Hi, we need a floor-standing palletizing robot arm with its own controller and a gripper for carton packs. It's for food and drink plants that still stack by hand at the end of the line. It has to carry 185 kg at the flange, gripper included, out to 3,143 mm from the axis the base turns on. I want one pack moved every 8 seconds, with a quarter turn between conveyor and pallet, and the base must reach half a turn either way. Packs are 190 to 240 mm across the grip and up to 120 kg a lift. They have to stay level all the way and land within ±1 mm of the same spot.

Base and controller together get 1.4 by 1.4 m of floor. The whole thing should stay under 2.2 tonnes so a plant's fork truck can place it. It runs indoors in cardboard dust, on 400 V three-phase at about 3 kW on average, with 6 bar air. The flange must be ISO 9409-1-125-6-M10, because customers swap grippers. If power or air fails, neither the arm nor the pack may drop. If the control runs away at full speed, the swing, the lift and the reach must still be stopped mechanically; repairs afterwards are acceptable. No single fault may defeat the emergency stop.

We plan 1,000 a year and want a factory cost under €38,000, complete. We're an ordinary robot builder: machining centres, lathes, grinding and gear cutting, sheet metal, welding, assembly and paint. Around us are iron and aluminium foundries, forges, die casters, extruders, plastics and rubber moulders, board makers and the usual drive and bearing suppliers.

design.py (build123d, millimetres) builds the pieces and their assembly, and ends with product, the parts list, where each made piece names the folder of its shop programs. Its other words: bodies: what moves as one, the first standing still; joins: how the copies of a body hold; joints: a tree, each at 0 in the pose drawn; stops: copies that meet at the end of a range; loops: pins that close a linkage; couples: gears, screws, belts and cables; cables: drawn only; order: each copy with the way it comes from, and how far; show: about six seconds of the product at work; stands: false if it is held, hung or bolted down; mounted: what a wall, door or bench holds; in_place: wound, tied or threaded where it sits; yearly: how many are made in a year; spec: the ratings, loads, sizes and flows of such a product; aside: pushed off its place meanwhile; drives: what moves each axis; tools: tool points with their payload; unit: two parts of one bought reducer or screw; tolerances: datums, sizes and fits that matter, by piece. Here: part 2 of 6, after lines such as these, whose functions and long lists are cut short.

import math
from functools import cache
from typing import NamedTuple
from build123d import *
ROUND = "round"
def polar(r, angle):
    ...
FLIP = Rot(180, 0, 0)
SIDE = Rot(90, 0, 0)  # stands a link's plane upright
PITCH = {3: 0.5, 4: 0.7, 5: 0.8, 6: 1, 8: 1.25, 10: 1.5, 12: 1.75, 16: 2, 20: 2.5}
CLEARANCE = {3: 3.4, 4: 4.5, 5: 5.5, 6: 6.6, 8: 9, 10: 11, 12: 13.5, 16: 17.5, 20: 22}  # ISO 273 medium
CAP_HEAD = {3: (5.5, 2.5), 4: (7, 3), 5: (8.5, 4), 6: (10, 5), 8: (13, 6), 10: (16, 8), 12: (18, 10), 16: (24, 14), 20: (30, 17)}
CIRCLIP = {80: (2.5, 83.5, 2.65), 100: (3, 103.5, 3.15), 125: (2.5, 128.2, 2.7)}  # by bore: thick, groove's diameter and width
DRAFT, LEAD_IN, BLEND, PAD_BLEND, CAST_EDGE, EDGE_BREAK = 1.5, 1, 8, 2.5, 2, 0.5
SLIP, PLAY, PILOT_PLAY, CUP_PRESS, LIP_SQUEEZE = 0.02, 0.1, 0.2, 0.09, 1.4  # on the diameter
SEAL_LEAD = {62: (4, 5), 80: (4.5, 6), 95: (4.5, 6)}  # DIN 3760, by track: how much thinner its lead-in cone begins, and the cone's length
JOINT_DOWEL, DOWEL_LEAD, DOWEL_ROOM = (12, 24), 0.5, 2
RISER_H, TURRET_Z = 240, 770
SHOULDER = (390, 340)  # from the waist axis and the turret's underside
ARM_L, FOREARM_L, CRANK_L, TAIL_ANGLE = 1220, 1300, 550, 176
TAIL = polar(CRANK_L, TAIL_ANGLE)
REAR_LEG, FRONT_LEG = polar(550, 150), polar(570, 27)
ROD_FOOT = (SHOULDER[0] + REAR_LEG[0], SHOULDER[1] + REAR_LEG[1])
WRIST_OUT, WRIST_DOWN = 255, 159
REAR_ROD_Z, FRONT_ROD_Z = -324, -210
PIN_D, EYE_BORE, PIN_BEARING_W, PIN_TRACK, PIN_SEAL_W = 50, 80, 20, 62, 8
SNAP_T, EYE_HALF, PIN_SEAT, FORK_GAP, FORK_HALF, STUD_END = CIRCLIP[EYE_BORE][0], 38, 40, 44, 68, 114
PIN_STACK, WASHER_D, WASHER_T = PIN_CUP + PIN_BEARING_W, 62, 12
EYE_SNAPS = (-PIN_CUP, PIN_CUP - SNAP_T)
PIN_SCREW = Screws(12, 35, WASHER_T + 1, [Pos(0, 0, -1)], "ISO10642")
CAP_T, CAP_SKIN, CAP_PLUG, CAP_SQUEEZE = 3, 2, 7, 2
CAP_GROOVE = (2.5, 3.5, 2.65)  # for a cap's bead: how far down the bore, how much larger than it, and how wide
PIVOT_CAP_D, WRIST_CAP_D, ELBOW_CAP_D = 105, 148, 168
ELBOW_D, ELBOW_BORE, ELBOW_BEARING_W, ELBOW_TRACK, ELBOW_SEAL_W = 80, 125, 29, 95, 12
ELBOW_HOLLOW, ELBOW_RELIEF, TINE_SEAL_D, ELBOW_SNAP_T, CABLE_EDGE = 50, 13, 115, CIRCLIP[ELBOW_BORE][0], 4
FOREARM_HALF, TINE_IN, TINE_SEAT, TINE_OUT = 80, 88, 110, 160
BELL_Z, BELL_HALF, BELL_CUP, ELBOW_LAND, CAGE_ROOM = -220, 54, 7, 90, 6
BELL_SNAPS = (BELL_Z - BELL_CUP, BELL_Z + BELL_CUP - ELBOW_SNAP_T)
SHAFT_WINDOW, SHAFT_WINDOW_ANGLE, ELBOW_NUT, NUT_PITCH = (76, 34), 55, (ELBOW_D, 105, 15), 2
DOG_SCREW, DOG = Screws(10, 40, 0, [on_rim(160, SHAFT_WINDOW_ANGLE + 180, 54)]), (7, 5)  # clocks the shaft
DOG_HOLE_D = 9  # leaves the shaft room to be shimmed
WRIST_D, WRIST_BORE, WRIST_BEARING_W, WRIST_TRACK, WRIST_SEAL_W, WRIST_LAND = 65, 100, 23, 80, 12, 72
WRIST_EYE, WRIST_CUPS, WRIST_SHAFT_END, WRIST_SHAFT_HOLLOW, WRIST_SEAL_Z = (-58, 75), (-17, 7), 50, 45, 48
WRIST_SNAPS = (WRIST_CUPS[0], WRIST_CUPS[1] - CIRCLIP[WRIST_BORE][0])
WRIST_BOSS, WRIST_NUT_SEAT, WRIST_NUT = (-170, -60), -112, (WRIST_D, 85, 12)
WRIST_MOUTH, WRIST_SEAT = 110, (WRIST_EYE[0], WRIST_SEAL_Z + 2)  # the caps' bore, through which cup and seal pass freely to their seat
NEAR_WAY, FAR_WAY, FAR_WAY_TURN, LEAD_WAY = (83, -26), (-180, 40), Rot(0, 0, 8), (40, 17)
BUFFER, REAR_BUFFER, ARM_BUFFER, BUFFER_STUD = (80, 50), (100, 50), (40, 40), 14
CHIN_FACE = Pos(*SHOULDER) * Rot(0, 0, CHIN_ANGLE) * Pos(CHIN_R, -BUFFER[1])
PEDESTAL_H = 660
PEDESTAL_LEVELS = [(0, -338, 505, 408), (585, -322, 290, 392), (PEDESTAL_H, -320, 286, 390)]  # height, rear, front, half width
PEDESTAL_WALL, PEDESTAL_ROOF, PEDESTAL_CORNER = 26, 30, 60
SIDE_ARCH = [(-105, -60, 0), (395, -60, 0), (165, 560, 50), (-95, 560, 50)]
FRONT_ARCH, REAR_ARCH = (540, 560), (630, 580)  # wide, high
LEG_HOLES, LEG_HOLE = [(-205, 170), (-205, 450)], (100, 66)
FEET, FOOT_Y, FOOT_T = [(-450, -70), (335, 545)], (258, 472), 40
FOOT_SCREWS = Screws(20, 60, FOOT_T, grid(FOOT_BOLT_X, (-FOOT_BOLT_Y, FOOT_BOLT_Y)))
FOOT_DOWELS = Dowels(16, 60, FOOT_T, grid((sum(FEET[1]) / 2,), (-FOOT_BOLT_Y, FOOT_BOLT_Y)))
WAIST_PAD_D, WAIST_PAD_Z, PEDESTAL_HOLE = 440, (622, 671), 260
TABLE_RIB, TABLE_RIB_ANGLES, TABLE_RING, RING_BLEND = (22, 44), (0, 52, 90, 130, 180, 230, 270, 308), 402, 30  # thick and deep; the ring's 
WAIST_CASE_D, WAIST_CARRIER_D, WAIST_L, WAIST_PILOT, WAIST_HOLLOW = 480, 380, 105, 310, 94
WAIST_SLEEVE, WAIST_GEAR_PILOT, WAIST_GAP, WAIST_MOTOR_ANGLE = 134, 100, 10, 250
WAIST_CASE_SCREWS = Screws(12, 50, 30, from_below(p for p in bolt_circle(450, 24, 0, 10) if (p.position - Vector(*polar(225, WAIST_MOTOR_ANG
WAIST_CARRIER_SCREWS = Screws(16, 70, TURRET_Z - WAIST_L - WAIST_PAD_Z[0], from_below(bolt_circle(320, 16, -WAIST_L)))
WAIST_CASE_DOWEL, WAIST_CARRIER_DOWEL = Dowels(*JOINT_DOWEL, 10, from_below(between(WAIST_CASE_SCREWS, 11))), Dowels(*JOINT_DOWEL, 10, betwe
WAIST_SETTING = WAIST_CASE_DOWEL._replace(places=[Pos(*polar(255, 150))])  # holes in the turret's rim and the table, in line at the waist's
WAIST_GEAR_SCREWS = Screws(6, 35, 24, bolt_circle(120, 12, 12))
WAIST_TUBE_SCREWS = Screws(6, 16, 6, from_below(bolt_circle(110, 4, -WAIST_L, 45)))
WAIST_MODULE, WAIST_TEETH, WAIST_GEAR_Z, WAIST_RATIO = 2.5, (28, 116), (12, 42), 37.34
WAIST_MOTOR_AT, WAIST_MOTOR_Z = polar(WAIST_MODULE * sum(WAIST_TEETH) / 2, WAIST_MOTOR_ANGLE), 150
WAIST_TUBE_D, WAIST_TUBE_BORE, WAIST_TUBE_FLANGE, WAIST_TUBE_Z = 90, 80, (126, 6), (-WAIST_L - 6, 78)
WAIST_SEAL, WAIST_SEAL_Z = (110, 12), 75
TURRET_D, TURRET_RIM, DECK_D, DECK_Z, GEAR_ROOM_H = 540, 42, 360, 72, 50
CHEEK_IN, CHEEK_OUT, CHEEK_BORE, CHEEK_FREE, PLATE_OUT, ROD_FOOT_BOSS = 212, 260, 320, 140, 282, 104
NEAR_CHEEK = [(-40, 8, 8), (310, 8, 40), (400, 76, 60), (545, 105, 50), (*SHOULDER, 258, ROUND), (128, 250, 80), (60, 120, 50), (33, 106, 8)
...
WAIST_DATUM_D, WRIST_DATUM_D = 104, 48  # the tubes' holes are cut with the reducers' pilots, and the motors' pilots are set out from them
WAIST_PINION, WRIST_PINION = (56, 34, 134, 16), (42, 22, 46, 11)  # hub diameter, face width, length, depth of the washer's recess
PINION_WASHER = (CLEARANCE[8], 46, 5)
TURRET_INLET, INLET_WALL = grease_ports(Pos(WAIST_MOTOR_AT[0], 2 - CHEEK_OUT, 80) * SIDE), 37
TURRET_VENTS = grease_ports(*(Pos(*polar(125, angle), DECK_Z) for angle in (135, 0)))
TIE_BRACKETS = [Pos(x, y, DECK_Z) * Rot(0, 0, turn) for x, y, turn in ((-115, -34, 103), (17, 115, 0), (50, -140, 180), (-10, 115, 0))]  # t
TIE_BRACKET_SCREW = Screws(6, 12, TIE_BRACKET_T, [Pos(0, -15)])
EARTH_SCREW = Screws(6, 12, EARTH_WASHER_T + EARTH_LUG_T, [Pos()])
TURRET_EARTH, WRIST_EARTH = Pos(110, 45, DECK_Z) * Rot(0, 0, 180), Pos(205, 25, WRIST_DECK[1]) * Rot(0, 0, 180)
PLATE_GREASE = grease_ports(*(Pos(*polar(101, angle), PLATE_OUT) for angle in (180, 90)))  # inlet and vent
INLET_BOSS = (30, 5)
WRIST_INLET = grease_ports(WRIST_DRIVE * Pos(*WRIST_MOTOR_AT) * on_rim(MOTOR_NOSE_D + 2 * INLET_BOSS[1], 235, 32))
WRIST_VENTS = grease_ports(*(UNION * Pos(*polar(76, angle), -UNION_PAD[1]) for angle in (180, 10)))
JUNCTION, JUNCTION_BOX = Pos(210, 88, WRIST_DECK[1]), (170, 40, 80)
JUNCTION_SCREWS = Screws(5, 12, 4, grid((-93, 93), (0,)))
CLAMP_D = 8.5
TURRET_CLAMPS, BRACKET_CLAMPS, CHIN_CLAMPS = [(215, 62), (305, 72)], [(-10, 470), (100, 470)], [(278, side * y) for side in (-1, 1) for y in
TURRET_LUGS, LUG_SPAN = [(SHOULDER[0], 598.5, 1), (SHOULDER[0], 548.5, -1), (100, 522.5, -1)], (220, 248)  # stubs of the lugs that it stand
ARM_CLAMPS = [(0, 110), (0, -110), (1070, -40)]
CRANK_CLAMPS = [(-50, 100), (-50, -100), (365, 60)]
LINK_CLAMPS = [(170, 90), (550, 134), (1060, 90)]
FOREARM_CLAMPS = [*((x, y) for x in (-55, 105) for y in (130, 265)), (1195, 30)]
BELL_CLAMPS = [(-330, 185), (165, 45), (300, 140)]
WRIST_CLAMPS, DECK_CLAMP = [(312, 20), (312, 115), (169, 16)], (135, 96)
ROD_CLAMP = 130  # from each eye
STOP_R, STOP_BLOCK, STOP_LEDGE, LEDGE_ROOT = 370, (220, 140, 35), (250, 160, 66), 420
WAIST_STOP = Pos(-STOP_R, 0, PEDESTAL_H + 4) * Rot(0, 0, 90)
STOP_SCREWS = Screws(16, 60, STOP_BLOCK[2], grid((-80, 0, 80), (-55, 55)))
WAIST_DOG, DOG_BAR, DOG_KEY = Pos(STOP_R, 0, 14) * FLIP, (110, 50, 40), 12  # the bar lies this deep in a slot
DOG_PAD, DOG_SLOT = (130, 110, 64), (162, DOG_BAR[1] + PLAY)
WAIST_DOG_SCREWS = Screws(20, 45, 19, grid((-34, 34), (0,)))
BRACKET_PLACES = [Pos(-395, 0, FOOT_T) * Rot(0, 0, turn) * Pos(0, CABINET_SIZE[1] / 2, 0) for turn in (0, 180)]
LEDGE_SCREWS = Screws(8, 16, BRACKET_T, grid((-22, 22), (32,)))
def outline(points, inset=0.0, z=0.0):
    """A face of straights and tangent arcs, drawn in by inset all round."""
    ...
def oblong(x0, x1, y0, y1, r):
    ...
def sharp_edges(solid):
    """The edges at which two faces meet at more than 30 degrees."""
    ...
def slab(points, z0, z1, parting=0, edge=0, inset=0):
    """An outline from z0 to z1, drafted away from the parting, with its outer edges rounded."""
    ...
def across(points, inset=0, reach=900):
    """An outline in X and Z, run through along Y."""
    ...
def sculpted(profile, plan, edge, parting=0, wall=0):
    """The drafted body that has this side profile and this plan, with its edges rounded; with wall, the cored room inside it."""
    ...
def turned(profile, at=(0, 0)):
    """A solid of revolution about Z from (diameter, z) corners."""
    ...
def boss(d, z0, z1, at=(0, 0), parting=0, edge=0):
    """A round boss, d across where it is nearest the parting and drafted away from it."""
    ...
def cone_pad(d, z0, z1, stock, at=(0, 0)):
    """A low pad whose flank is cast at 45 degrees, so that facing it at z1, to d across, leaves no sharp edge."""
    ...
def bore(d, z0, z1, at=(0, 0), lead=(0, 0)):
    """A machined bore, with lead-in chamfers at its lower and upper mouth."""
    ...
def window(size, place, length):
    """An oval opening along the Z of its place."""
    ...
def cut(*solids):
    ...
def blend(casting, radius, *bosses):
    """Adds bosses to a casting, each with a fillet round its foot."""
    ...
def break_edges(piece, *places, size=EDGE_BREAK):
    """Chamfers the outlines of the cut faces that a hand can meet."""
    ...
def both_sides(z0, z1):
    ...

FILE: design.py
def tap(screws, through=None):
    """Tapped holes, drilled three pitches deeper than the thread unless they go through a plate."""
    m, depth = screws.m, screws.depth
    core, floor = round(m - PITCH[m], 2), depth + 3 * PITCH[m]
    blind = [(0, -floor - 0.18 * core), (core, -floor), (core, -depth), (m, -depth), (m, 0), (0, 0)]
    hole = bore(m, -through, 0) if through else turned(blind)
    cut(*(place * hole for place in screws.places))


def counterbore_d(m):
    return math.ceil(CAP_HEAD[m][0] + 1.5)


def drill(screws, sink=0):
    """Clearance holes, counterbored by sink above the face that the head bears on."""
    d, wide, grip = CLEARANCE[screws.m], counterbore_d(screws.m), screws.grip
    hole = turned([(0, 0), (d, 0), (d, grip), *([(wide, grip), (wide, grip + sink)] if sink else []), (0, grip + sink)])
    cut(*(place * hole for place in screws.places))


def ream(dowels, through=None):
    """The holes that dowels are pressed into."""
    depth = through or dowels.length - dowels.proud + DOWEL_ROOM
    cut(*(place * bore(dowels.d, -depth, 0, lead=(0, DOWEL_LEAD)) for place in dowels.places))


def ream_over(dowels, through=None):
    """The holes that slip over dowels."""
    cut(*(place * bore(dowels.d + SLIP, 0, through or dowels.proud + DOWEL_ROOM, lead=(DOWEL_LEAD, 0)) for place in dowels.places))


def slot_over(dowels, through=None):
    """Beside a wide pilot the hole is a short radial slot, so that the dowel only clocks the joint."""
    for place in dowels.places:
        radial = Plane(place.position, Vector(place.position.X, place.position.Y), Plane(place).z_dir).location
        cut(window((dowels.d + DOWEL_ROOM, dowels.d + SLIP), radial, through or dowels.proud + DOWEL_ROOM))


def bearing_eye(d, span, at, snaps):
    """A through bore for two cups, with a groove for each snap ring."""
    thick, groove, width = CIRCLIP[d]
    cut(bore(d - CUP_PRESS, *span, at, (LEAD_IN, LEAD_IN)))
    cut(*(bore(groove, z + (thick - width) / 2, z + (thick + width) / 2, at) for z in snaps))


def cap_groove(d, mouth):
    """The groove that a cap's bead snaps into; the Z of mouth points out of the bore."""
    down, larger, width = CAP_GROOVE
    cut(mouth * bore(d + larger, -down - width, -down))


def small_eye(at, capped=False):
    bearing_eye(EYE_BORE, (-EYE_HALF, EYE_HALF), at, EYE_SNAPS)
    if capped:
        cap_groove(EYE_BORE, Pos(*at, -EYE_HALF) * FLIP)


def fork_gap(at, angle, z=0, stock=0, reach=190):
    """The cored slot of a small fork that opens toward angle, less the pad inside its near tine."""
    slot = across(oblong(-FORK_DEPTH, 130, -FORK_GAP, FORK_GAP, 14), reach=reach)
    return Pos(*at, z) * Rot(0, 0, angle) * (slot - bore(FORK_PAD, PIN_SEAT - stock, FORK_GAP + 1))


def fork_bores(at, z=0):
    cut(bore(EYE_BORE, z - FORK_HALF, z, at, (LEAD_IN, 0)), bore(PIN_D, z + PIN_SEAT, z + FORK_HALF, at))
    cap_groove(EYE_BORE, Pos(*at, z - FORK_HALF) * FLIP)


def on_way(way, r):
    """The height of a lead's way at r from the wrist pivot."""
    z, slope = way
    return z + r * math.tan(math.radians(slope))


def lead_way(way):
    wide, high = LEAD_WAY
    return across([(r, on_way(way, r) + side * high / 2, 0) for r, side in ((42, -1), (110, -1), (110, 1), (42, 1))], reach=wide / 2)


def mouths(form, points, frame=Pos()):
    """Where clamping holes along the frame's Z enter and leave a casting: their diameter, and a place that looks out."""
    found = []
    for x, y, *_ in points:
        skin = [round(Plane(frame).to_local_coords(point).Z, 1) for point, _ in form.find_intersection_points(Axis(frame * Pos(x, y)))]
        found += [(CLAMP_D, frame * Pos(x, y) * face) for face in both_sides(min(skin), max(skin))]
    return found


def thread_mouths(*threads):
    return [(screws.m, place) for screws in threads for place in screws.places]


def countersink(open_holes):
    """Deburrs the holes that stay open."""
    cut(*(place * turned([(0, -d / 2 - LEAD_IN), (d + 6 * LEAD_IN, 2 * LEAD_IN), (0, 2 * LEAD_IN)]) for d, place in open_holes))


def clamp_holes(points, frame=Pos()):
    cut(*(frame * bore(CLAMP_D, -400, 400, at) for at in points))


def rod_clamps(length):
    return [(x, 0) for x in (ROD_CLAMP, length / 2, length - ROD_CLAMP)]


# ---------------------------------------------------------------- castings
# Each form is the casting's outside; stock is what the foundry leaves on the faces that are machined.

# The machined faces whose outlines are chamfered
PEDESTAL_FACES = [*both_sides(0, WAIST_PAD_Z[1]), WAIST_STOP]
TURRET_FACES = [FLIP, WAIST_MOTOR, *(SIDE * face for face in both_sides(-CHEEK_OUT, CHEEK_OUT))]
ARM_FACES = [Pos(0, 0, -REDUCER_FLANGE[0]) * FLIP, *both_sides(-TINE_OUT, TINE_OUT)]
FORK_FACES = both_sides(-FORK_HALF, FORK_HALF)
FOREARM_FACES = both_sides(*WRIST_EYE) + FORK_FACES
BELL_FACES = [*both_sides(BELL_Z - BELL_HALF, BELL_Z + BELL_HALF), *both_sides(FRONT_ROD_Z - FORK_HALF, BELL_CAP_Z), Pos(0, 0, REAR_ROD_Z + PIN_SEAT) * FLIP]
EYE_FACES = both_sides(-EYE_HALF, EYE_HALF)
WRIST_FACES = [WRIST_DRIVE * FLIP, *(SIDE * face for face in both_sides(*WRIST_BOSS) + both_sides(FRONT_ROD_Z + PIN_SEAT, FRONT_ROD_Z + STUD_END))]


def pedestal_skin(inset=0, roof=0):
    """The pedestal's outer faces, or with inset and roof the room under them."""
    levels = [(z - roof * (z == PEDESTAL_H), x0 + inset, x1 - inset, y - inset) for z, x0, x1, y in PEDESTAL_LEVELS]
    side = [(x1, z, 0) for z, _, x1, _ in levels] + [(x0, z, 0) for z, x0, _, _ in levels[::-2]]
    side[1] = (*side[1][:2], 120)
    front = [(y, z, 0) for z, _, _, y in levels[::2]] + [(-y, z, 0) for z, _, _, y in levels[::-2]]
    solid = (across(side) & (Rot(0, 0, 90) * across(front))).solid()
    solid = solid.fillet(PEDESTAL_CORNER - inset, [e for e in sharp_edges(solid) if e.bounding_box().size.Z > 1])
    return solid.fillet(14, solid.edges().group_by(Axis.Z)[-1])


@cache
def pedestal_form(stock=0):
    top = PEDESTAL_H
    with BuildPart() as form:
        add(pedestal_skin())
        blend(form, BLEND, boss(WAIST_PAD_D, top - 5, WAIST_PAD_Z[1] + stock), *pedestal_feet())
        long, wide, thick = STOP_LEDGE
        ledge = [(x / 2, y / 2, 20) for x, y in ((-LEDGE_ROOT, -wide), (LEDGE_ROOT, -wide), (long, wide), (-long, wide))]
        add(WAIST_STOP * slab(ledge, -thick, stock, -thick))
        if stock:
            add(pedestal_feet(stock))
    return form.part


def pedestal_feet(stock=0):
    """The four feet, or with stock the metal that is faced off their soles."""
    soles = [oblong(*span, *sorted(side * y for y in FOOT_Y), 25) for span in FEET for side in (-1, 1)]
    return [slab(sole, -stock, 0, -stock, inset=-0.5) if stock else slab(sole, 0, FOOT_T, edge=6) for sole in soles]


def table_ribs(roof):
    """Ribs under the table, blended into a ring round the waist's bolts."""
    thick, deep = TABLE_RIB
    low, high = roof - deep, roof + 5
    with BuildPart() as ribs:
        add(boss(TABLE_RING + thick, low, high, parting=high))
        add([Rot(0, 0, angle) * slab(oblong(TABLE_RING / 2, 560, -thick / 2, thick / 2, 5), low, high, high) for angle in TABLE_RIB_ANGLES])
        fillet([e for e in sharp_edges(ribs.solid()) if low + 1 < e.center().Z < high - 1], RING_BLEND)
        cut(boss(TABLE_RING - thick, low, high))
        fillet(ribs.faces().sort_by(Axis.Z)[0].edges(), 3)
    return ribs.part


@cache
def pedestal_room(stock=0):
    """All that the core forms: the room under the table, the four arches and the holes in the rear legs."""
    roof = PEDESTAL_H - PEDESTAL_ROOF
    with BuildPart() as room:
        add(pedestal_skin(PEDESTAL_WALL, PEDESTAL_ROOF))
        cut(table_ribs(roof))
        cut(boss(WAIST_CARRIER_D - 30, WAIST_PAD_Z[0] - stock, roof + 5, parting=roof + 5))
        add(across(SIDE_ARCH, reach=520))
        for (wide, high), x in ((FRONT_ARCH, 400), (REAR_ARCH, -400)):
            add(Pos(x, 0, 0) * Rot(0, 0, 90) * across(oblong(-wide / 2, wide / 2, -60, high, 40), reach=200))
        add([window(LEG_HOLE, Pos(x, 450, z) * SIDE * Rot(0, 0, 90), 900) for x, z in LEG_HOLES])
        add(bore(PEDESTAL_HOLE, 500, WAIST_PAD_Z[1] + 50))
        cut(*pedestal_feet())
        if stock:
            cut(*pedestal_feet(stock))
    return room.part


def make_pedestal():
    with BuildPart() as pedestal:
        add(pedestal_form())
        cut(pedestal_room())
        cut(bore(WAIST_CARRIER_D, TURRET_Z - WAIST_L, WAIST_PAD_Z[1], lead=(0, LEAD_IN)))
        cut(bore(PEDESTAL_HOLE, WAIST_PAD_Z[0], TURRET_Z - WAIST_L, lead=(0, EDGE_BREAK)))
        break_edges(pedestal, *PEDESTAL_FACES)
        drill(WAIST_CARRIER_SCREWS.moved(Pos(0, 0, TURRET_Z)))
        drill(FOOT_SCREWS)
        ream_over(FOOT_DOWELS, FOOT_T)
        ream(WAIST_CARRIER_DOWEL.moved(Pos(0, 0, TURRET_Z)))
        ream(WAIST_SETTING.moved(Pos(0, 0, PEDESTAL_H)), PEDESTAL_ROOF)
        tap(STOP_SCREWS.moved(WAIST_STOP))
        tap(LEDGE_SCREWS.moved(*BRACKET_PLACES))
    return pedestal.part


def turret_cheek(points, z0, z1):
    """Above the chin its inner edge stands free, and is rounded too."""
    upper, lower = slab(points, z0, z1, edge=6).split(Plane.ZX.offset(CHEEK_FREE), Keep.BOTH)
    inner = min(upper.faces().filter_by(Plane.XY), key=lambda face: abs(face.center().Z))
    return lower + upper.fillet(CAST_EDGE, inner.edges().sort_by(Axis.Y)[1:])


@cache
def turret_form(stock=0):
    face = CHEEK_OUT - 3
    with BuildPart() as cheeks:
        add(turret_cheek(NEAR_CHEEK, CHEEK_IN, face))
        add(turret_cheek(FAR_CHEEK, -face, -CHEEK_IN))
        cut(slab(BRACKET_WINDOW, -face - 1, -CHEEK_IN + 1, -face - 1))
        cut(*(slab(pocket, -face - 1, BRACKET_POCKET_DEPTH - face, -face - 1, 5) for pocket in BRACKET_POCKETS))
        sx, sz, high, wide = HARNESS_SLOT
        cut(slab(oblong(sx - wide / 2, sx + wide / 2, sz - high / 2, sz + high / 2, 20), -face - 1, -CHEEK_IN + 1, -face - 1))
        add(boss(NEAR_PLATE_D + 2, face - 5, CHEEK_OUT + stock, SHOULDER))
        add(boss(FAR_PLATE_D, -CHEEK_OUT - stock, 5 - face, SHOULDER))
        blend(cheeks, PAD_BLEND, boss(ROD_FOOT_BOSS, REAR_ROD_Z + PIN_SEAT - stock, 5 - face, ROD_FOOT))
        add(cone_pad(WASHER_D + 6, -CHEEK_IN - 5, REAR_ROD_Z + STUD_END, stock, ROD_FOOT))
        add([turret_lug(x, z, side, z) for x, z, side in TURRET_LUGS])
        add(Solid.extrude(outline(CHIN, z=-CHEEK_IN), (0, 0, 2 * CHEEK_IN)))
        gusset = CHIN_FACE * Pos(-18, 0)
        add(gusset * Rot(0, 0, 90) * across(CHIN_GUSSET, reach=GUSSET_HALF))
        for side in (-1, 1):
            fillet(cheeks.edges().sort_by_distance((*CHIN_FLANGE[0][:2], side * CHEEK_IN))[0], CHIN_BLEND)
        add(gusset * (Rot(0, 0, 90) * across(CHIN_GUSSET) & across(GUSSET_SECTION)))
    with BuildPart() as form:
        add(turned([(0, -stock), (TURRET_D, -stock), (TURRET_D, TURRET_RIM - 8), (DECK_D + 50, TURRET_RIM + 6), (DECK_D, DECK_Z), (0, DECK_Z)]))
        fillet([e for e in form.edges().filter_by(GeomType.CIRCLE) if e.center().Z > 1], 10)
        add(turret_motor_pad(stock))
        Box(2 * TURRET_D, 2 * face + 2, TURRET_D, mode=Mode.INTERSECT)
        add(SIDE * cheeks.part)
        add(turret_pad_blend())
        add(cone_pad(WAIST_SEAL[0] + 10, DECK_Z - 5, WAIST_SEAL_Z, stock))
        wedge, hollow = across(REAR_PAD, reach=REAR_PAD_HALF), across(oblong(-60, 90, -150, -34, 0), reach=REAR_PAD_HALF - REAR_PAD_RIB)
        add(TURRET_BUFFERS.places[-1] * Rot(0, 0, -90) * (wedge.fillet(3, sharp_edges(wedge)) - hollow))
        x, y, top = CRANK_BUFFERS.places[0].position
        add(boss(CRANK_POST_D, TURRET_RIM, top, (x, y), edge=3))
        long, wide, high = DOG_PAD
        add(WAIST_DOG * slab(oblong(-long / 2, long / 2, -wide / 2, wide / 2, 12), DOG_KEY - high, DOG_KEY, edge=4))
    return form.part


def turret_lug(x, z, side, top):
    inner, outer = (side * y for y in LUG_SPAN)
    return Pos(x, (top + z) / 2 - 5) * across([(-19, inner, 0), (19, inner, 0), (18, outer, 0), (-18, outer, 0)], reach=(top - z) / 2 + 5)


def turret_motor_pad(stock=0):
    (x, y), half = WAIST_MOTOR_AT, MOTOR_PAD_HALF
    return slab(oblong(x - half, x + half, y - half, y + half, 28), MOTOR_PAD_FOOT, WAIST_MOTOR_Z + stock)


def turret_pad_blend():
    """Runs the drafted front of the motor's pad into the near cheek's inner face, up to that cheek's edge."""
    leg, lap = MOTOR_PAD_BLEND + 5, -5
    corner = outline([(lap, lap, 0), (leg, lap, 0), (leg, 0, 0), (0, 0, MOTOR_PAD_BLEND), (0, leg, 0), (lap, leg, 0)])
    foot = Pos(WAIST_MOTOR_AT[0] + MOTOR_PAD_HALF, -CHEEK_IN, MOTOR_PAD_FOOT) * Rot(0, -DRAFT, 0)
    return foot * Solid.extrude(corner, (0, 0, SHOULDER[1])) & across(NEAR_CHEEK)


def turret_room():
    """The cored grease chamber round the waist gear, its pinion and the cable tube."""
    pinion = turned([(0, 7), (84, 7), (84, 46), (PINION_ROOM_D, 62), (PINION_ROOM_D, WAIST_MOTOR_Z + 10), (0, WAIST_MOTOR_Z + 10)], WAIST_MOTOR_AT)
    return bore(WAIST_PILOT - 6, -10, GEAR_ROOM_H) + [bore(WAIST_TUBE_D + 10, 0, WAIST_SEAL_Z + 10), pinion]


TURRET_FITTINGS = [TURRET_BUFFERS, CRANK_BUFFERS, WAIST_DOG_SCREWS.moved(WAIST_DOG), INDEX_SCREWS.moved(INDEX_PLATE), SERVICE_HOLES,
                   *(cover.screws.moved(cover.frame) for cover in (LOOP_COVER, SILL_COVER)),
                   CORNER_SCREWS.moved(CORNER_COVER.frame), TIE_BRACKET_SCREW.moved(*TIE_BRACKETS), EARTH_SCREW.moved(TURRET_EARTH)]


def turret_mouths():
    _, rim = mouths(turret_form(), [WAIST_SETTING.places[0].position])[-1]
    setting = WAIST_SETTING.d + 4 * LEAD_IN, rim * Pos(0, 0, 2 * LEAD_IN)  # taken higher up, as the rim slopes
    return [*mouths(turret_form(), TURRET_CLAMPS + BRACKET_CLAMPS, SIDE), *mouths(turret_form(), CHIN_CLAMPS), setting, *thread_mouths(SERVICE_HOLES)]


def make_turret():
    with BuildPart() as turret:
        add(turret_form())
        cut(turret_room())
        break_edges(turret, *TURRET_FACES)
        cut(bore(WAIST_PILOT, 0, PILOT_DEPTH, lead=(LEAD_IN, 0)))
        cut(bore(WAIST_SEAL[0], WAIST_SEAL_Z - WAIST_SEAL[1], WAIST_SEAL_Z, lead=(0, LEAD_IN)))
        cut(bore(WAIST_DATUM_D, GEAR_ROOM_H, WAIST_SEAL_Z))
        cut(window(DOG_SLOT, WAIST_DOG, DOG_KEY))
        clamp_holes(TURRET_CLAMPS + BRACKET_CLAMPS, SIDE)
        cut(*(bore(CLAMP_D, 0, TURRET_RIM, at) for at in CHIN_CLAMPS))
        cut(bore(AXIS_MOTOR.pilot, WAIST_MOTOR_Z - PILOT_DEPTH, WAIST_MOTOR_Z, WAIST_MOTOR_AT, (0, LEAD_IN)))
        cut(*(drive * bore(CHEEK_BORE, CHEEK_IN - 1, CHEEK_OUT, lead=(0, LEAD_IN)) for drive in (NEAR_DRIVE, FAR_DRIVE)))
        cut(SIDE * bore(PIN_D, REAR_ROD_Z + PIN_SEAT, REAR_ROD_Z + STUD_END, ROD_FOOT, (LEAD_IN, 0)))
        tap(WAIST_CASE_SCREWS)
        tap(AXIS_MOTOR.screws.moved(WAIST_MOTOR))
        tap(NEAR_PLATE_SCREWS.moved(NEAR_DRIVE))
        tap(FAR_PLATE_SCREWS.moved(FAR_DRIVE))
        for screws in TURRET_FITTINGS:
            tap(screws)
        tap(TURRET_VENTS, DECK_Z - GEAR_ROOM_H)
        tap(TURRET_INLET, INLET_WALL)
        ream(WAIST_CASE_DOWEL)
        ream_over(WAIST_SETTING, TURRET_RIM)
        ream(NEAR_PLATE_HOLES.moved(NEAR_DRIVE), CHEEK_OUT - CHEEK_IN)
        ream(FAR_PLATE_HOLES.moved(FAR_DRIVE), CHEEK_OUT - CHEEK_IN)
        countersink(turret_mouths())
    return turret.part


@cache
def lower_arm_form(stock=0):
    with BuildPart() as form:
        add(sculpted(ARM_PROFILE, ARM_PLAN, 20))
        blend(form, HUB_BLEND, boss(HUB_D + 6, -REDUCER_FLANGE[0] - stock, 150))
        cut(boss(ARM_RELIEF, ARM_HUB_END, 160, parting=160, edge=ARM_RELIEF_BLEND))
        blend(form, PAD_BLEND, boss(ELBOW_CAP_D + 10, -TINE_OUT - stock, TINE_OUT + stock, (ARM_L, 0)))
        add(slab(FRONT_LUG, *FRONT_LUG_Z, edge=4))
        blend(form, BLEND, slab(oblong(*REAR_LUG[:2], 16, REAR_LUG[2], 10), *REAR_LUG_Z, edge=4))
        cut(*(place * bore(ARM_BUFFER[0] + 2, 0, 12) for place in ARM_BUFFERS.places))
    return form.part


@cache
def lower_arm_rooms():
    """The box's room with its openings, the drum round the reducer, and the fork's gap."""
    with BuildPart() as room:
        add(sculpted(ARM_ROOM, ARM_PLAN, 8, wall=ARM_WALL))
        cut(bore(ARM_RELIEF + 2 * ARM_WALL, ARM_HUB_END - 8 - ARM_WALL, 160))
        cut(*(place * bore(44, -32, 5) for place in ARM_BUFFERS.places))  # bosses behind the buffers
        add([window(ARM_WINDOW, Pos(x, 110, 0) * SIDE, 330) for x in ARM_WINDOWS])
    mouth, wide, face = REDUCER_BODY_D + 8, HUB_D - 2 * ARM_WALL, -REDUCER_FLANGE[0]
    drum = turned([(0, face - 50), (mouth, face - 50), (mouth, face + 36), (wide, face + 56), (wide, ARM_HUB_END - 28), (wide - 24, ARM_HUB_END - 16), (0, ARM_HUB_END - 16)])
    gap = across(oblong(ARM_FORK, ARM_L + 150, -TINE_IN - 14, TINE_IN + 14, 25), reach=220)
    pad = turned([(0, TINE_IN), (136, TINE_IN), (150, TINE_IN + 15), (0, TINE_IN + 15)])
    return room.part, drum, gap - [Pos(ARM_L, 0) * side * pad for side in (Pos(), FLIP)]


def make_lower_arm():
    face = -REDUCER_FLANGE[0]
    with BuildPart() as arm:
        add(lower_arm_form())
        cut(*lower_arm_rooms())
        cut(bore(REDUCER_PILOT, face, face + PILOT_L + 2, lead=(LEAD_IN, 0)))
        cut(bore(TINE_SEAL_D, -TINE_OUT, TINE_OUT, (ARM_L, 0)))
        cut(*(side * bore(ELBOW_BORE - CUP_PRESS, TINE_SEAT, TINE_OUT, (ARM_L, 0), (0, LEAD_IN)) for side in (Pos(), FLIP)))
        cap_groove(ELBOW_BORE, Pos(ARM_L, 0, TINE_OUT))
        tap(REDUCER_SCREWS.moved(FLIP))
        ream(CASE_DOWEL.moved(FLIP))
        tap(ARM_BUFFERS)
        clamp_holes(ARM_CLAMPS)
        break_edges(arm, *ARM_FACES)
    return arm.part


@cache
def crank_form(stock=0):
    with BuildPart() as form:
        add(sculpted(CRANK_PROFILE, CRANK_PLAN, 9, CRANK_FLOOR))
        cut(*(slab(pocket, floor, 160, 160, 6) for pocket, floor in CRANK_POCKETS))
        blend(form, HUB_BLEND, boss(HUB_D + 4, 10, REDUCER_FLANGE[0] + stock, parting=CRANK_FLOOR))
        cut(boss(HUB_RELIEF + 2, 0, CRANK_FLOOR, edge=BLEND))
        blend(form, PAD_BLEND, boss(FORK_BOSS, -FORK_HALF - stock, FORK_HALF + stock, (CRANK_L, 0), CRANK_FLOOR))
        inner, outer, end = CRANK_LUG_Z
        add([CRANK_LUG_TURN * slab(CRANK_LUG_WEB, inner, outer, edge=4), CRANK_LUG_TURN * slab(CRANK_LUG_HEAD, inner, end, edge=4)])
        cut(boss(REDUCER_BODY_D + 11, CRANK_FLOOR + 16, REDUCER_FLANGE[0] + 10, parting=200, edge=8))
    return form.part

def make_crank():
    face = REDUCER_FLANGE[0]
    with BuildPart() as crank:
        add(crank_form())
        cut(fork_gap((CRANK_L, 0), 0))
        cut(bore(REDUCER_PILOT, face - PILOT_L - 2, face, lead=(0, LEAD_IN)))
        fork_bores((CRANK_L, 0))
        tap(REDUCER_SCREWS)
        ream(CASE_DOWEL)
        clamp_holes(CRANK_CLAMPS)
        break_edges(crank, *FORK_FACES)
    return crank.part


@cache
def rear_link_form(stock=0):
    with BuildPart() as form:
        add(sculpted(LINK_PROFILE, LINK_PLAN, 6))
        cut(*(slab(pocket, *sorted((side * LINK_WEB / 2, side * 50)), side * 50, 6) for pocket in LINK_POCKETS for side in (-1, 1)))
        blend(form, PAD_BLEND, *(boss(LINK_EYE, -EYE_HALF - stock, EYE_HALF + stock, (x, 0)) for x in (0, ARM_L)))
    return form.part


def make_rear_link():
    with BuildPart() as link:
        add(rear_link_form())
        for x in (0, ARM_L):
            small_eye((x, 0))
        clamp_holes(LINK_CLAMPS)
    return link.part


@cache
def forearm_form(stock=0):
    with BuildPart() as form:
        add(sculpted(FOREARM_PROFILE, FOREARM_PLAN, 16))
        blend(form, PAD_BLEND, boss(FOREARM_BOSS, -FOREARM_HALF - stock, FOREARM_HALF + stock))
        blend(form, PAD_BLEND, boss(FORK_BOSS, -FORK_HALF - stock, FORK_HALF + stock, TAIL))
        blend(form, PAD_BLEND, boss(WRIST_CAP_D + 6, WRIST_EYE[0] - stock, WRIST_EYE[1] + stock, (FOREARM_L, 0)))
        with BuildSketch(Plane(HATCH)):
            RectangleRounded(*HATCH_PAD, 8)
        extrude(amount=-20)
        half = CROWN_PAD / 2
        add([Pos(place.position) * slab(oblong(-half, half, -22, 0, 6), -half, half, edge=4) for place in CROWN_HOLES.places])
        cut(fork_gap(TAIL, TAIL_FORK_ANGLE, stock=stock))
        fillet(form.edges(Select.NEW), CAST_EDGE)
    return form.part


@cache
def forearm_room():
    with BuildPart() as room:
        add(sculpted(FOREARM_ROOM, FOREARM_PLAN, 6, wall=FOREARM_WALL))
        cut(bore(140, 44, 90), bore(140, -90, -44))  # bosses for the elbow shaft
        add([window(FOREARM_WINDOW, Pos(*at) * Rot(0, 0, FOREARM_SLOPE) * Pos(0, 150, 0) * SIDE, 300) for at in FOREARM_WINDOWS])
        add(Pos(FOREARM_L, 0) * Rot(0, 0, 180) * lead_way(NEAR_WAY))
        with BuildSketch(Plane(HATCH).offset(5)):
            RectangleRounded(*HATCH_OPENING, 8)
        extrude(amount=-55)
    return room.part


def forearm_mouths():
    return mouths(forearm_form(), FOREARM_CLAMPS) + thread_mouths(CROWN_HOLES)


def make_forearm():
    with BuildPart() as forearm:
        add(forearm_form())
        break_edges(forearm, *FOREARM_FACES)
        cut(forearm_room())
        cut(bore(ELBOW_D, -FOREARM_HALF, FOREARM_HALF, lead=(LEAD_IN, 0)))
        cut(bore(ELBOW_D + 1, FOREARM_HALF - ELBOW_RELIEF, FOREARM_HALF))  # beyond the boring head's reach
        tap(DOG_SCREW, DOG_SCREW.length + 1)
        fork_bores(TAIL)
        bearing_eye(WRIST_BORE, WRIST_SEAT, (FOREARM_L, 0), WRIST_SNAPS)
        cut(bore(WRIST_MOUTH, WRIST_SEAT[1], WRIST_EYE[1], (FOREARM_L, 0), (0, LEAD_IN)))
        cap_groove(WRIST_MOUTH, Pos(FOREARM_L, 0, WRIST_EYE[1]))
        tap(HATCH_SCREWS.moved(HATCH))
        tap(CROWN_HOLES)
        clamp_holes(FOREARM_CLAMPS)
        countersink(forearm_mouths())
    return forearm.part


@cache
def bell_crank_form(stock=0):
    far = BELL_PLAN[0][1]
    with BuildPart() as form:
        add(sculpted(BELL_PROFILE, BELL_PLAN, 12, BELL_Z))
        cut(slab(BELL_POCKET, far - 1, far + 6, far - 1, 4), slab(BELL_RECESS, BELL_Z, -160, -160) - across(BELL_PLAN, 5))
        blend(form, PAD_BLEND, boss(BELL_HUB, BELL_Z - BELL_HALF - stock, BELL_Z + BELL_HALF + stock, parting=BELL_Z))
        blend(form, PAD_BLEND, boss(BELL_FRONT_BOSS, FRONT_ROD_Z - FORK_HALF - stock, BELL_CAP_Z + stock, FRONT_LEG, BELL_Z))
        blend(form, PAD_BLEND, boss(BELL_REAR_BOSS, REAR_ROD_Z + PIN_SEAT - stock, BELL_REAR_FACE, REAR_LEG, BELL_Z))
    return form.part


@cache
def bell_crank_room():
    """The room round the hub and in both legs, with two openings under the rear leg and a slot under the front one."""
    with BuildPart() as room:
        add(sculpted(BELL_ROOM, BELL_PLAN, 6, BELL_Z, BELL_WALL))
        cut(bore(ELBOW_BORE + 38, BELL_Z - BELL_HALF, BELL_Z + BELL_HALF))
        leg = Pos(0, 0, BELL_Z) * Rot(0, 0, math.degrees(math.atan2(*REAR_LEG[::-1]))) * FLIP
        add([window(BELL_WINDOW, leg * Pos(r, 0, 0) * SIDE, 150) for r in BELL_WINDOWS])
        add(slab(BELL_SLOT, FRONT_ROD_Z - BELL_SLOT_HALF, FRONT_ROD_Z + BELL_SLOT_HALF, FRONT_ROD_Z, 6))
    return room.part


def bell_crank_fork(stock=0):
    return fork_gap(FRONT_LEG, BELL_FORK_ANGLE, FRONT_ROD_Z, stock, 270)


def make_bell_crank():
    stud = REAR_ROD_Z + STUD_END
    with BuildPart() as bell:
        add(bell_crank_form())
        cut(bell_crank_room(), bell_crank_fork())
        bearing_eye(ELBOW_BORE, (BELL_Z - BELL_HALF, BELL_Z + BELL_HALF), (0, 0), BELL_SNAPS)
        fork_bores(FRONT_LEG, FRONT_ROD_Z)
        cut(bore(EYE_BORE, FRONT_ROD_Z + FORK_HALF, BELL_CAP_Z, FRONT_LEG, (0, LEAD_IN)))
        cap_groove(EYE_BORE, Pos(*FRONT_LEG, BELL_CAP_Z))
        cut(bore(PIN_D, REAR_ROD_Z + PIN_SEAT, stud, REAR_LEG, (LEAD_IN, 0)), bore(WASHER_D + 4, stud, stud + 30, REAR_LEG))
        tap(ELBOW_HOOD.screws.moved(ELBOW_HOOD.frame))
        clamp_holes(BELL_CLAMPS)
        break_edges(bell, *BELL_FACES)
    return bell.part


def rod_form(length, depth, eye, sides, stock, ribs=()):
    """A rod between two eyes, channelled on the given sides between its cross ribs."""
    half, neck = depth / 2, eye * 0.85
    profile = [(0, 0, eye / 2 - 3, ROUND), (neck, -half, 80), (length - neck, -half, 80), (length, 0, eye / 2 - 3, ROUND), (length - neck, half, 80), (neck, half, 80)]
    ends = [neck + 10, *(x + side * ROD_FLANGE / 2 for x in ribs for side in (-1, 1)), length - neck - 10]
    channels = [oblong(x0, x1, ROD_FLANGE - half, half - ROD_FLANGE, 10) for x0, x1 in zip(ends[::2], ends[1::2])]
    with BuildPart() as form:
        add(slab(profile, -ROD_HALF, ROD_HALF, edge=3))
        cut(*(slab(channel, *sorted((side * ROD_WEB / 2, side * 25)), side * 25, 5) for channel in channels for side in sides))
        blend(form, PAD_BLEND, *(boss(eye, -EYE_HALF - stock, EYE_HALF + stock, (x, 0)) for x in (0, length)))
    return form.part


def rear_rod_form(stock=0):
    """With a pad under each loop cover."""
    start, end, wide = ROD_PAD
    with BuildPart() as form:
        add(rod_form(ARM_L, REAR_ROD_DEPTH, REAR_ROD_EYE, (1,), stock))
        for y0, y1 in ((-wide / 2, ROD_FLANGE - 2 - REAR_ROD_DEPTH / 2), (REAR_ROD_DEPTH / 2 + 2 - ROD_FLANGE, wide / 2)):
            add([slab(oblong(*span, y0, y1, 6), -ROD_HALF, 0, edge=3) for span in ((start, end), (ARM_L - end, ARM_L - start))])
    return form.part


def front_rod_form(stock=0):
    return rod_form(FOREARM_L, FRONT_ROD_DEPTH, FRONT_ROD_EYE, (-1, 1), stock, (FRONT_ROD_RIB, FOREARM_L - FRONT_ROD_RIB))


def make_rear_rod():
    with BuildPart() as rod:
        add(rear_rod_form())
        break_edges(rod, *EYE_FACES)
        for x in (0, ARM_L):
            small_eye((x, 0), capped=True)
        tap(ROD_COVER.screws.moved(ROD_COVER.frame))
        tap(LOOP_COVER.screws.moved(*(end.frame for end in ROD_ENDS)))
        clamp_holes(rod_clamps(ARM_L))
    return rod.part


def make_front_rod():
    with BuildPart() as rod:
        add(front_rod_form())
        break_edges(rod, *EYE_FACES)
        small_eye((0, 0))
        small_eye((FOREARM_L, 0), capped=True)
        clamp_holes(rod_clamps(FOREARM_L))
    return rod.part


@cache
def wrist_housing_form(stock=0):
    far, near = WRIST_FRAME
    wide, high, deep = WRIST_POCKET
    x, y = WRIST_MOTOR_AT
    deck = [(WRIST_OUT, 0, 132, ROUND), (WRIST_OUT + x, y, MOTOR_NOSE_D / 2, ROUND), (WRIST_OUT + 4, 0, 132, ROUND), (335, 122, 8), (50, 122, 8), (50, 66, 8), (116, 65, 34)]
    with BuildPart() as frame:
        add(slab(WRIST_PROFILE, far, near, near, 5))
        cut(*(slab(opening, far - 1, near + 1, far - 1) for opening in WRIST_WINDOWS))
        cut(slab(HORN_RECESS, far - 1, far + HORN_RECESS_DEPTH, far - 1, 6))
        cut(*(slab(oblong(px - wide / 2, px + wide / 2, -high + 4, 4, 10), far - 1, far + deep, far - 1, 4) for px in WRIST_POCKETS))
        add(boss(WRIST_CAP_D + 10, WRIST_BOSS[0] - stock, WRIST_BOSS[1] + stock, parting=near))
        add(boss(140, far - 1, near + 3, FRONT_LEG, near, CAST_EDGE))
        add(boss(WRIST_PIN_BOSS, FRONT_ROD_Z + PIN_SEAT - stock, FRONT_ROD_Z + STUD_END + stock, FRONT_LEG, near))
    with BuildPart() as form:
        with BuildSketch(Plane.XY.offset(WRIST_DECK[0] - stock)):
            add(outline(deck))
        extrude(amount=DECK_SIDE[-1][1] - WRIST_DECK[0])
        add(across(DECK_SIDE), mode=Mode.INTERSECT)
        fillet([e for e in sharp_edges(form.solid()) if e.center().Z > WRIST_DECK[0]], CAST_EDGE)
        if stock:
            add(boss(WRIST_MOTOR_PAD, WRIST_DECK[1], WRIST_DECK[1] + stock, (WRIST_OUT + x, y)))
        add(SIDE * frame.part)
        fillet(form.edges(Select.NEW).sort_by(Axis.Y)[0], NECK_BLEND)  # the deck into the pivot's boss
        (d, pad), (long, wide) = UNION_PAD, UNION_EARS
        add([UNION * boss(d, -pad, stock, parting=-pad), UNION * slab(oblong(-long / 2 - 2, long / 2 + 2, -wide / 2 - 3, wide / 2 + 3, 8), -pad, stock, -pad)])
        add(WRIST_INLET.places[0] * boss(INLET_BOSS[0], -2 * INLET_BOSS[1], 0, parting=-2 * INLET_BOSS[1], edge=2))
    return form.part


def wrist_room():
    """The cored grease chamber round the wrist gear, its pinion and the tube, and the leads' way."""
    top = WRIST_DECK[1] - WRIST_DECK[0] + 12
    chamber = bore(WRIST_PILOT - 5, -10, WRIST_ROOM_H) + [bore(WRIST_DATUM_D - 5, 0, top), bore(WRIST_MOTOR.pilot - 6, 14, top, WRIST_MOTOR_AT)]
    return [WRIST_DRIVE * chamber, SIDE * FAR_WAY_TURN * lead_way(FAR_WAY)]


def wrist_mouths():
    return mouths(wrist_housing_form(), WRIST_CLAMPS, SIDE) + thread_mouths(WRIST_EYE_HOLES)


def make_wrist_housing():
    deck = WRIST_DECK[1] - WRIST_DECK[0]
    with BuildPart() as housing:
        add(wrist_housing_form())
        break_edges(housing, *WRIST_FACES)
        cut(*wrist_room())
        cut(WRIST_DRIVE * bore(WRIST_PILOT, 0, PILOT_DEPTH, lead=(LEAD_IN, 0)))
        cut(WRIST_DRIVE * bore(WRIST_DATUM_D, WRIST_ROOM_H, deck))
        cut(UNION * bore(WRIST_SEAL[0], -UNION_PAD[1] - WRIST_SEAL[1], 0, lead=(0, LEAD_IN)))
        cut(WRIST_DRIVE * bore(WRIST_MOTOR.pilot, deck - PILOT_DEPTH, deck, WRIST_MOTOR_AT, (0, LEAD_IN)))
        cut(SIDE * bore(WRIST_D, *WRIST_BOSS, lead=(0, LEAD_IN)), SIDE * bore(WRIST_MOUTH, WRIST_BOSS[0], WRIST_NUT_SEAT, lead=(LEAD_IN, 0)))
        cap_groove(WRIST_MOUTH, SIDE * Pos(0, 0, WRIST_BOSS[0]) * FLIP)
        cut(SIDE * bore(PIN_D, FRONT_ROD_Z + PIN_SEAT, FRONT_ROD_Z + STUD_END, FRONT_LEG, (LEAD_IN, 0)))
        tap(WRIST_CASE_SCREWS.moved(WRIST_DRIVE))
        tap(WRIST_MOTOR.screws.moved(WRIST_MOTOR_PLACE))
        tap(WRIST_VENTS, deck - WRIST_ROOM_H)
        tap(WRIST_INLET, INLET_WALL + INLET_BOSS[1])
        tap(WRIST_EYE_HOLES)
        tap(UNION_SCREWS.moved(UNION))
        ream(WRIST_CASE_DOWEL.moved(WRIST_DRIVE))
        tap(JUNCTION_SCREWS.moved(JUNCTION))
        tap(EARTH_SCREW.moved(WRIST_EARTH))
        clamp_holes(WRIST_CLAMPS, SIDE)
        clamp_holes([DECK_CLAMP])
        countersink(wrist_mouths())
    return housing.part


# ---------------------------------------------------------------- drives

def motor_plate_form(d, stock=0):
    """The plate that carries a shoulder motor outside and its reducer's carrier inside."""
    lip, parting = CARRIER_FACE - PLATE_RECESS, CHEEK_OUT - stock
    with BuildPart() as form:
        add(boss(d, parting, PLATE_OUT - 3, parting=parting, edge=4))
        add(boss(CARRIER_D + 4, PLATE_OUT - 6, PLATE_OUT + stock))
        add(boss(CHEEK_BORE + 3 * stock, lip - stock, parting, parting=parting) if stock else
            turned([(0, lip), (CHEEK_BORE - PILOT_PLAY - 2 * LEAD_IN, lip), (CHEEK_BORE - PILOT_PLAY, lip + LEAD_IN), (CHEEK_BORE - PILOT_PLAY, CHEEK_OUT), (0, CHEEK_OUT)]))
        cut(boss(GREASE_ROOM_D, lip - 5, PLATE_OUT - GREASE_ROOF, edge=5))
    return form.part


def motor_plate(d, screws, holes):
    with BuildPart() as plate:
        add(motor_plate_form(d))
        break_edges(plate, Pos(0, 0, PLATE_OUT))
        cut(bore(CARRIER_D, CARRIER_FACE - PLATE_RECESS, CARRIER_FACE, lead=(LEAD_IN, 0)))
        cut(bore(AXIS_MOTOR.pilot, CARRIER_FACE, PLATE_OUT, lead=(0, LEAD_IN)))
        drill(screws, 12)
        drill(CARRIER_SCREWS, 5)
        tap(AXIS_MOTOR.screws.moved(Pos(0, 0, PLATE_OUT)))
        tap(PLATE_GREASE, GREASE_ROOF)
        ream(CARRIER_DOWEL)
        ream_over(holes, PLATE_OUT - CHEEK_OUT)
    return plate.part


def make_elbow_motor_plate():
    return motor_plate(NEAR_PLATE_D, NEAR_PLATE_SCREWS, NEAR_PLATE_HOLES)


def make_shoulder_motor_plate():
    return motor_plate(FAR_PLATE_D, FAR_PLATE_SCREWS, FAR_PLATE_HOLES)


def gear_face(module, teeth):
    """Involute spur teeth of 20 degrees, the first on the X axis."""
    pitch = module * teeth / 2
    base, root, tip = pitch * math.cos(math.radians(20)), pitch - 1.25 * module, pitch + module
    roll = lambda r: math.tan(a := math.acos(min(base / r, 1))) - a
    half = lambda r: math.degrees((math.pi * module / 2 - BACKLASH) / (2 * pitch) + roll(pitch) - roll(r))
    radii = (pitch - 0.8 * module, pitch, tip)
    toe = half(radii[0]) + math.degrees(0.2 * module / root)
    edges = []
    for angle in (360 * k / teeth for k in range(teeth)):
        left, right = ([polar(r, angle + side * half(r)) for r in radii] for side in (-1, 1))
        heel, gap = polar(root, angle + toe), polar(root, angle + 360 / teeth - toe)
        edges += [Edge.make_line(polar(root, angle - toe), left[0]), Edge.make_three_point_arc(*left), Edge.make_line(left[2], right[2]),
                  Edge.make_three_point_arc(*right[::-1]), Edge.make_line(right[0], heel), Edge.make_line(heel, gap)]
    return Face(Wire(edges))


def pinion_bore(motor, sizes):
    (_, _, length, recess), d, wide = sizes, motor.shaft[0], PINION_WASHER[1] + 1
    return [(wide + 2 * LEAD_IN, 0), (wide, LEAD_IN), (wide, recess - 0.5), (wide - 1, recess), (d, recess), (d, length - LEAD_IN), (d + 2 * LEAD_IN, length)]


def pinion(motor, module, teeth, sizes):
    """A keyed motor pinion; a screw and a washer in its recess draw it against the shaft's shoulder."""
    hub, width, length, _ = sizes
    with BuildPart() as part:
        extrude(gear_face(module, teeth), width, dir=(0, 0, 1))
        add(turned([(0, width), (hub, width), (hub, length - 1), (hub - 2, length), (0, length)]))
        cut(turned([(0, 0), *pinion_bore(motor, sizes), (0, length)]), key(motor, 0, length))
    return part.part


def key(motor, z0, z1, less=0.0):
    wide, high = motor.key
    return Pos(0, -wide / 2, z0) * Solid.make_box(motor.shaft[0] / 2 + high - less, wide, z1 - z0)


def make_waist_pinion():
    return pinion(AXIS_MOTOR, WAIST_MODULE, WAIST_TEETH[0], WAIST_PINION)


def make_wrist_pinion():
    return pinion(WRIST_MOTOR, WRIST_MODULE, WRIST_TEETH[0], WRIST_PINION)


def gear_bore(span, pilot, screws):
    """Lead-in, pilot, and the recess in which the screws' heads lie."""
    seat = screws.places[0].position
    recess, floor = 2 * seat.X + 14, seat.Z + screws.grip
    return [(pilot + 2 * LEAD_IN, span[0]), (pilot, span[0] + LEAD_IN), (pilot, floor), (recess - 2, floor), (recess, floor + 1), (recess, span[1])]


def centre_gear(module, teeth, span, pilot, screws):
    """The hollow gear on a reducer's input sleeve."""
    with BuildPart() as gear:
        extrude(Pos(0, 0, span[0]) * gear_face(module, teeth), span[1] - span[0], dir=(0, 0, 1))
        cut(turned([(0, span[0]), *gear_bore(span, pilot, screws), (0, span[1])]))
        drill(screws)
    return gear.part


def make_waist_gear():
    return centre_gear(WAIST_MODULE, WAIST_TEETH[1], WAIST_GEAR_Z, WAIST_GEAR_PILOT, WAIST_GEAR_SCREWS)


def make_wrist_gear():
    return centre_gear(WRIST_MODULE, WRIST_TEETH[1], WRIST_GEAR_Z, WRIST_GEAR_PILOT, WRIST_GEAR_SCREWS)


def revolved(profile):
    """A turned piece from its (diameter, z) corners."""
    with BuildPart() as part:
        with BuildSketch(Plane.XZ) as section:
            Polygon(*((d / 2, z) for d, z in profile), align=None)
        revolve(section.sketch.faces(), Axis.Z)
    return part.part


def bush(outside, inside):
    """A hollow turned piece from its outer and inner profile, both from the lower end up."""
    return revolved([*outside, *inside[::-1]])


def cable_bore(d, z0, z1, edge=CABLE_EDGE):
    """A bore whose mouths are chamfered, so that they don't cut the cables."""
    return [(d + 2 * edge, z0), (d, z0 + edge), (d, z1 - edge), (d + 2 * edge, z1)]


def tube_profiles(d, inside, flange, span):
    """The tube that shields the cables in a hollow reducer and runs in its lip seal."""
    (wide, thick), (z0, z1), d = flange, span, d - PLAY
    return [(wide, z0), (wide, z0 + thick), (d, z0 + thick), (d, z1 - 3), (d - 2, z1)], cable_bore(inside, z0, z1, CABLE_EDGE / 2)


WAIST_TUBE = tube_profiles(WAIST_TUBE_D, WAIST_TUBE_BORE, WAIST_TUBE_FLANGE, WAIST_TUBE_Z)
WRIST_TUBE = tube_profiles(WRIST_TUBE_D, WRIST_TUBE_BORE, WRIST_TUBE_FLANGE, WRIST_TUBE_Z)


def make_waist_tube():
    with BuildPart() as tube:
        add(bush(*WAIST_TUBE))
        drill(WAIST_TUBE_SCREWS)
    return tube.part


def make_wrist_tube():
    """It turns with the flange, and takes the rotary union's rotor round by two pins."""
    with BuildPart() as tube:
        add(bush(*WRIST_TUBE))
        cut(TUBE_DOWEL.places[0] * bore(CLEARANCE[TUBE_DOWEL.d], 0, WRIST_TUBE_FLANGE[1] + PLAY))
        cut(*(place * bore(UNION_PIN[0], -UNION_PIN[1], 0) for place in UNION_PINS))
    return tube.part


FLANGE_TOP = FLANGE_T + FLANGE_LIP
FLANGE_RIM = [(FLANGE_D - 2, 0), (FLANGE_D, 1), (FLANGE_D, FLANGE_TOP)]
FLANGE_SOCKET = [(FLANGE_PILOT + 2, 0), (FLANGE_PILOT, 1), (FLANGE_PILOT, PILOT_DEPTH), (FLANGE_BORE, PILOT_DEPTH)]
FLANGE_RECESS = [(FLANGE_BORE, FLANGE_T), (WRIST_CARRIER_D, FLANGE_T), (WRIST_CARRIER_D, FLANGE_TOP - 0.5), (WRIST_CARRIER_D + 1, FLANGE_TOP)]


def make_tool_flange():
    """ISO 9409-1-125-6-M10, with a recess that sits on the wrist reducer's carrier."""
    with BuildPart() as flange:
        add(bush(FLANGE_RIM, FLANGE_SOCKET + FLANGE_RECESS))
        drill(FLANGE_SCREWS, FLANGE_T - FLANGE_SCREWS.grip)
        tap(TOOL_SCREWS, FLANGE_T)
        ream(TOOL_DOWEL)
        ream(FLANGE_DOWEL)
    return flange.part


# ---------------------------------------------------------------- pivots

def ring(inside, outside, z0, z1):
    return revolved([(inside, z0), (outside, z0), (outside, z1), (inside, z1)])


def track_end(d, z, way=1):
    """The cone by which a seal's track, running this way along Z, ends at z and enters the lip."""
    thinner, long = SEAL_LEAD[d]
    return [(d, z - way * long), (d - thinner, z)]


def pin_profile(head, end):
    """Head, journal and a lead-in at the tip, which stops short of the washer."""
    d, tip = PIN_D - SLIP, end - 1
    return [*head, (d, -PIN_STACK), (d, tip - 3), (d - 2, tip)]


FORK_PIN = pin_profile([(EYE_BORE - SLIP, CAP_PLUG + 1 - FORK_HALF), (EYE_BORE - SLIP, -FORK_GAP), (EYE_BORE - 2, 1 - FORK_GAP), (PIN_TRACK, 1 - FORK_GAP),
                        *track_end(PIN_TRACK, -PIN_STACK)], FORK_HALF)
STUD_PIN = pin_profile([(PIN_TRACK, 3 - EYE_HALF), (PIN_TRACK, -PIN_STACK)], STUD_END)
ELBOW_HEAD = BELL_Z - BELL_CUP - ELBOW_BEARING_W
ELBOW_NUT_SEAT = TINE_SEAT + ELBOW_BEARING_W
ELBOW_SHAFT = [(ELBOW_TRACK, BELL_Z - BELL_HALF), *track_end(ELBOW_TRACK, ELBOW_HEAD), (ELBOW_D - SLIP, ELBOW_HEAD), (ELBOW_D - SLIP, TINE_OUT - 4), (ELBOW_D - 4, TINE_OUT - 2)]
ELBOW_SHAFT_BORE = [*cable_bore(ELBOW_HOLLOW, ELBOW_SHAFT[0][1], ELBOW_SHAFT[-1][1])[:2], (ELBOW_HOLLOW, ELBOW_SHAFT[-1][1])]
DOG_HOLE = Rot(0, 0, -SHAFT_WINDOW_ANGLE) * DOG_SCREW.places[0] * Pos(0, 0, -DOG_SCREW.length)
WRIST_HEAD = WRIST_CUPS[1] + WRIST_BEARING_W
WRIST_SHAFT = [(WRIST_TRACK, WRIST_SHAFT_END), *track_end(WRIST_TRACK, WRIST_HEAD, -1), (WRIST_D - SLIP, WRIST_HEAD), (WRIST_D - SLIP, WRIST_NUT_SEAT - 13), (WRIST_D - 4, WRIST_NUT_SEAT - 15)]
WRIST_SHAFT_BORE = cable_bore(WRIST_SHAFT_HOLLOW, WRIST_SHAFT[-1][1], WRIST_SHAFT_END)


def pin(profile):
    with BuildPart() as part:
        add(revolved([(0, profile[0][1]), *profile, (0, profile[-1][1])]))
        tap(PIN_SCREW.moved(Pos(0, 0, profile[-1][1] + 1)))
    return part.part


def make_fork_pin():
    return pin(FORK_PIN)


def make_stud_pin():
    return pin(STUD_PIN)


def make_elbow_shaft():
    """Hollow, with a window through which the harness turns into the forearm."""
    with BuildPart() as shaft:
        add(bush(ELBOW_SHAFT, ELBOW_SHAFT_BORE))
        cut(window(SHAFT_WINDOW, Rot(0, 90, 0), ELBOW_D), DOG_HOLE * bore(DOG_HOLE_D, -20, 0))
    return shaft.part
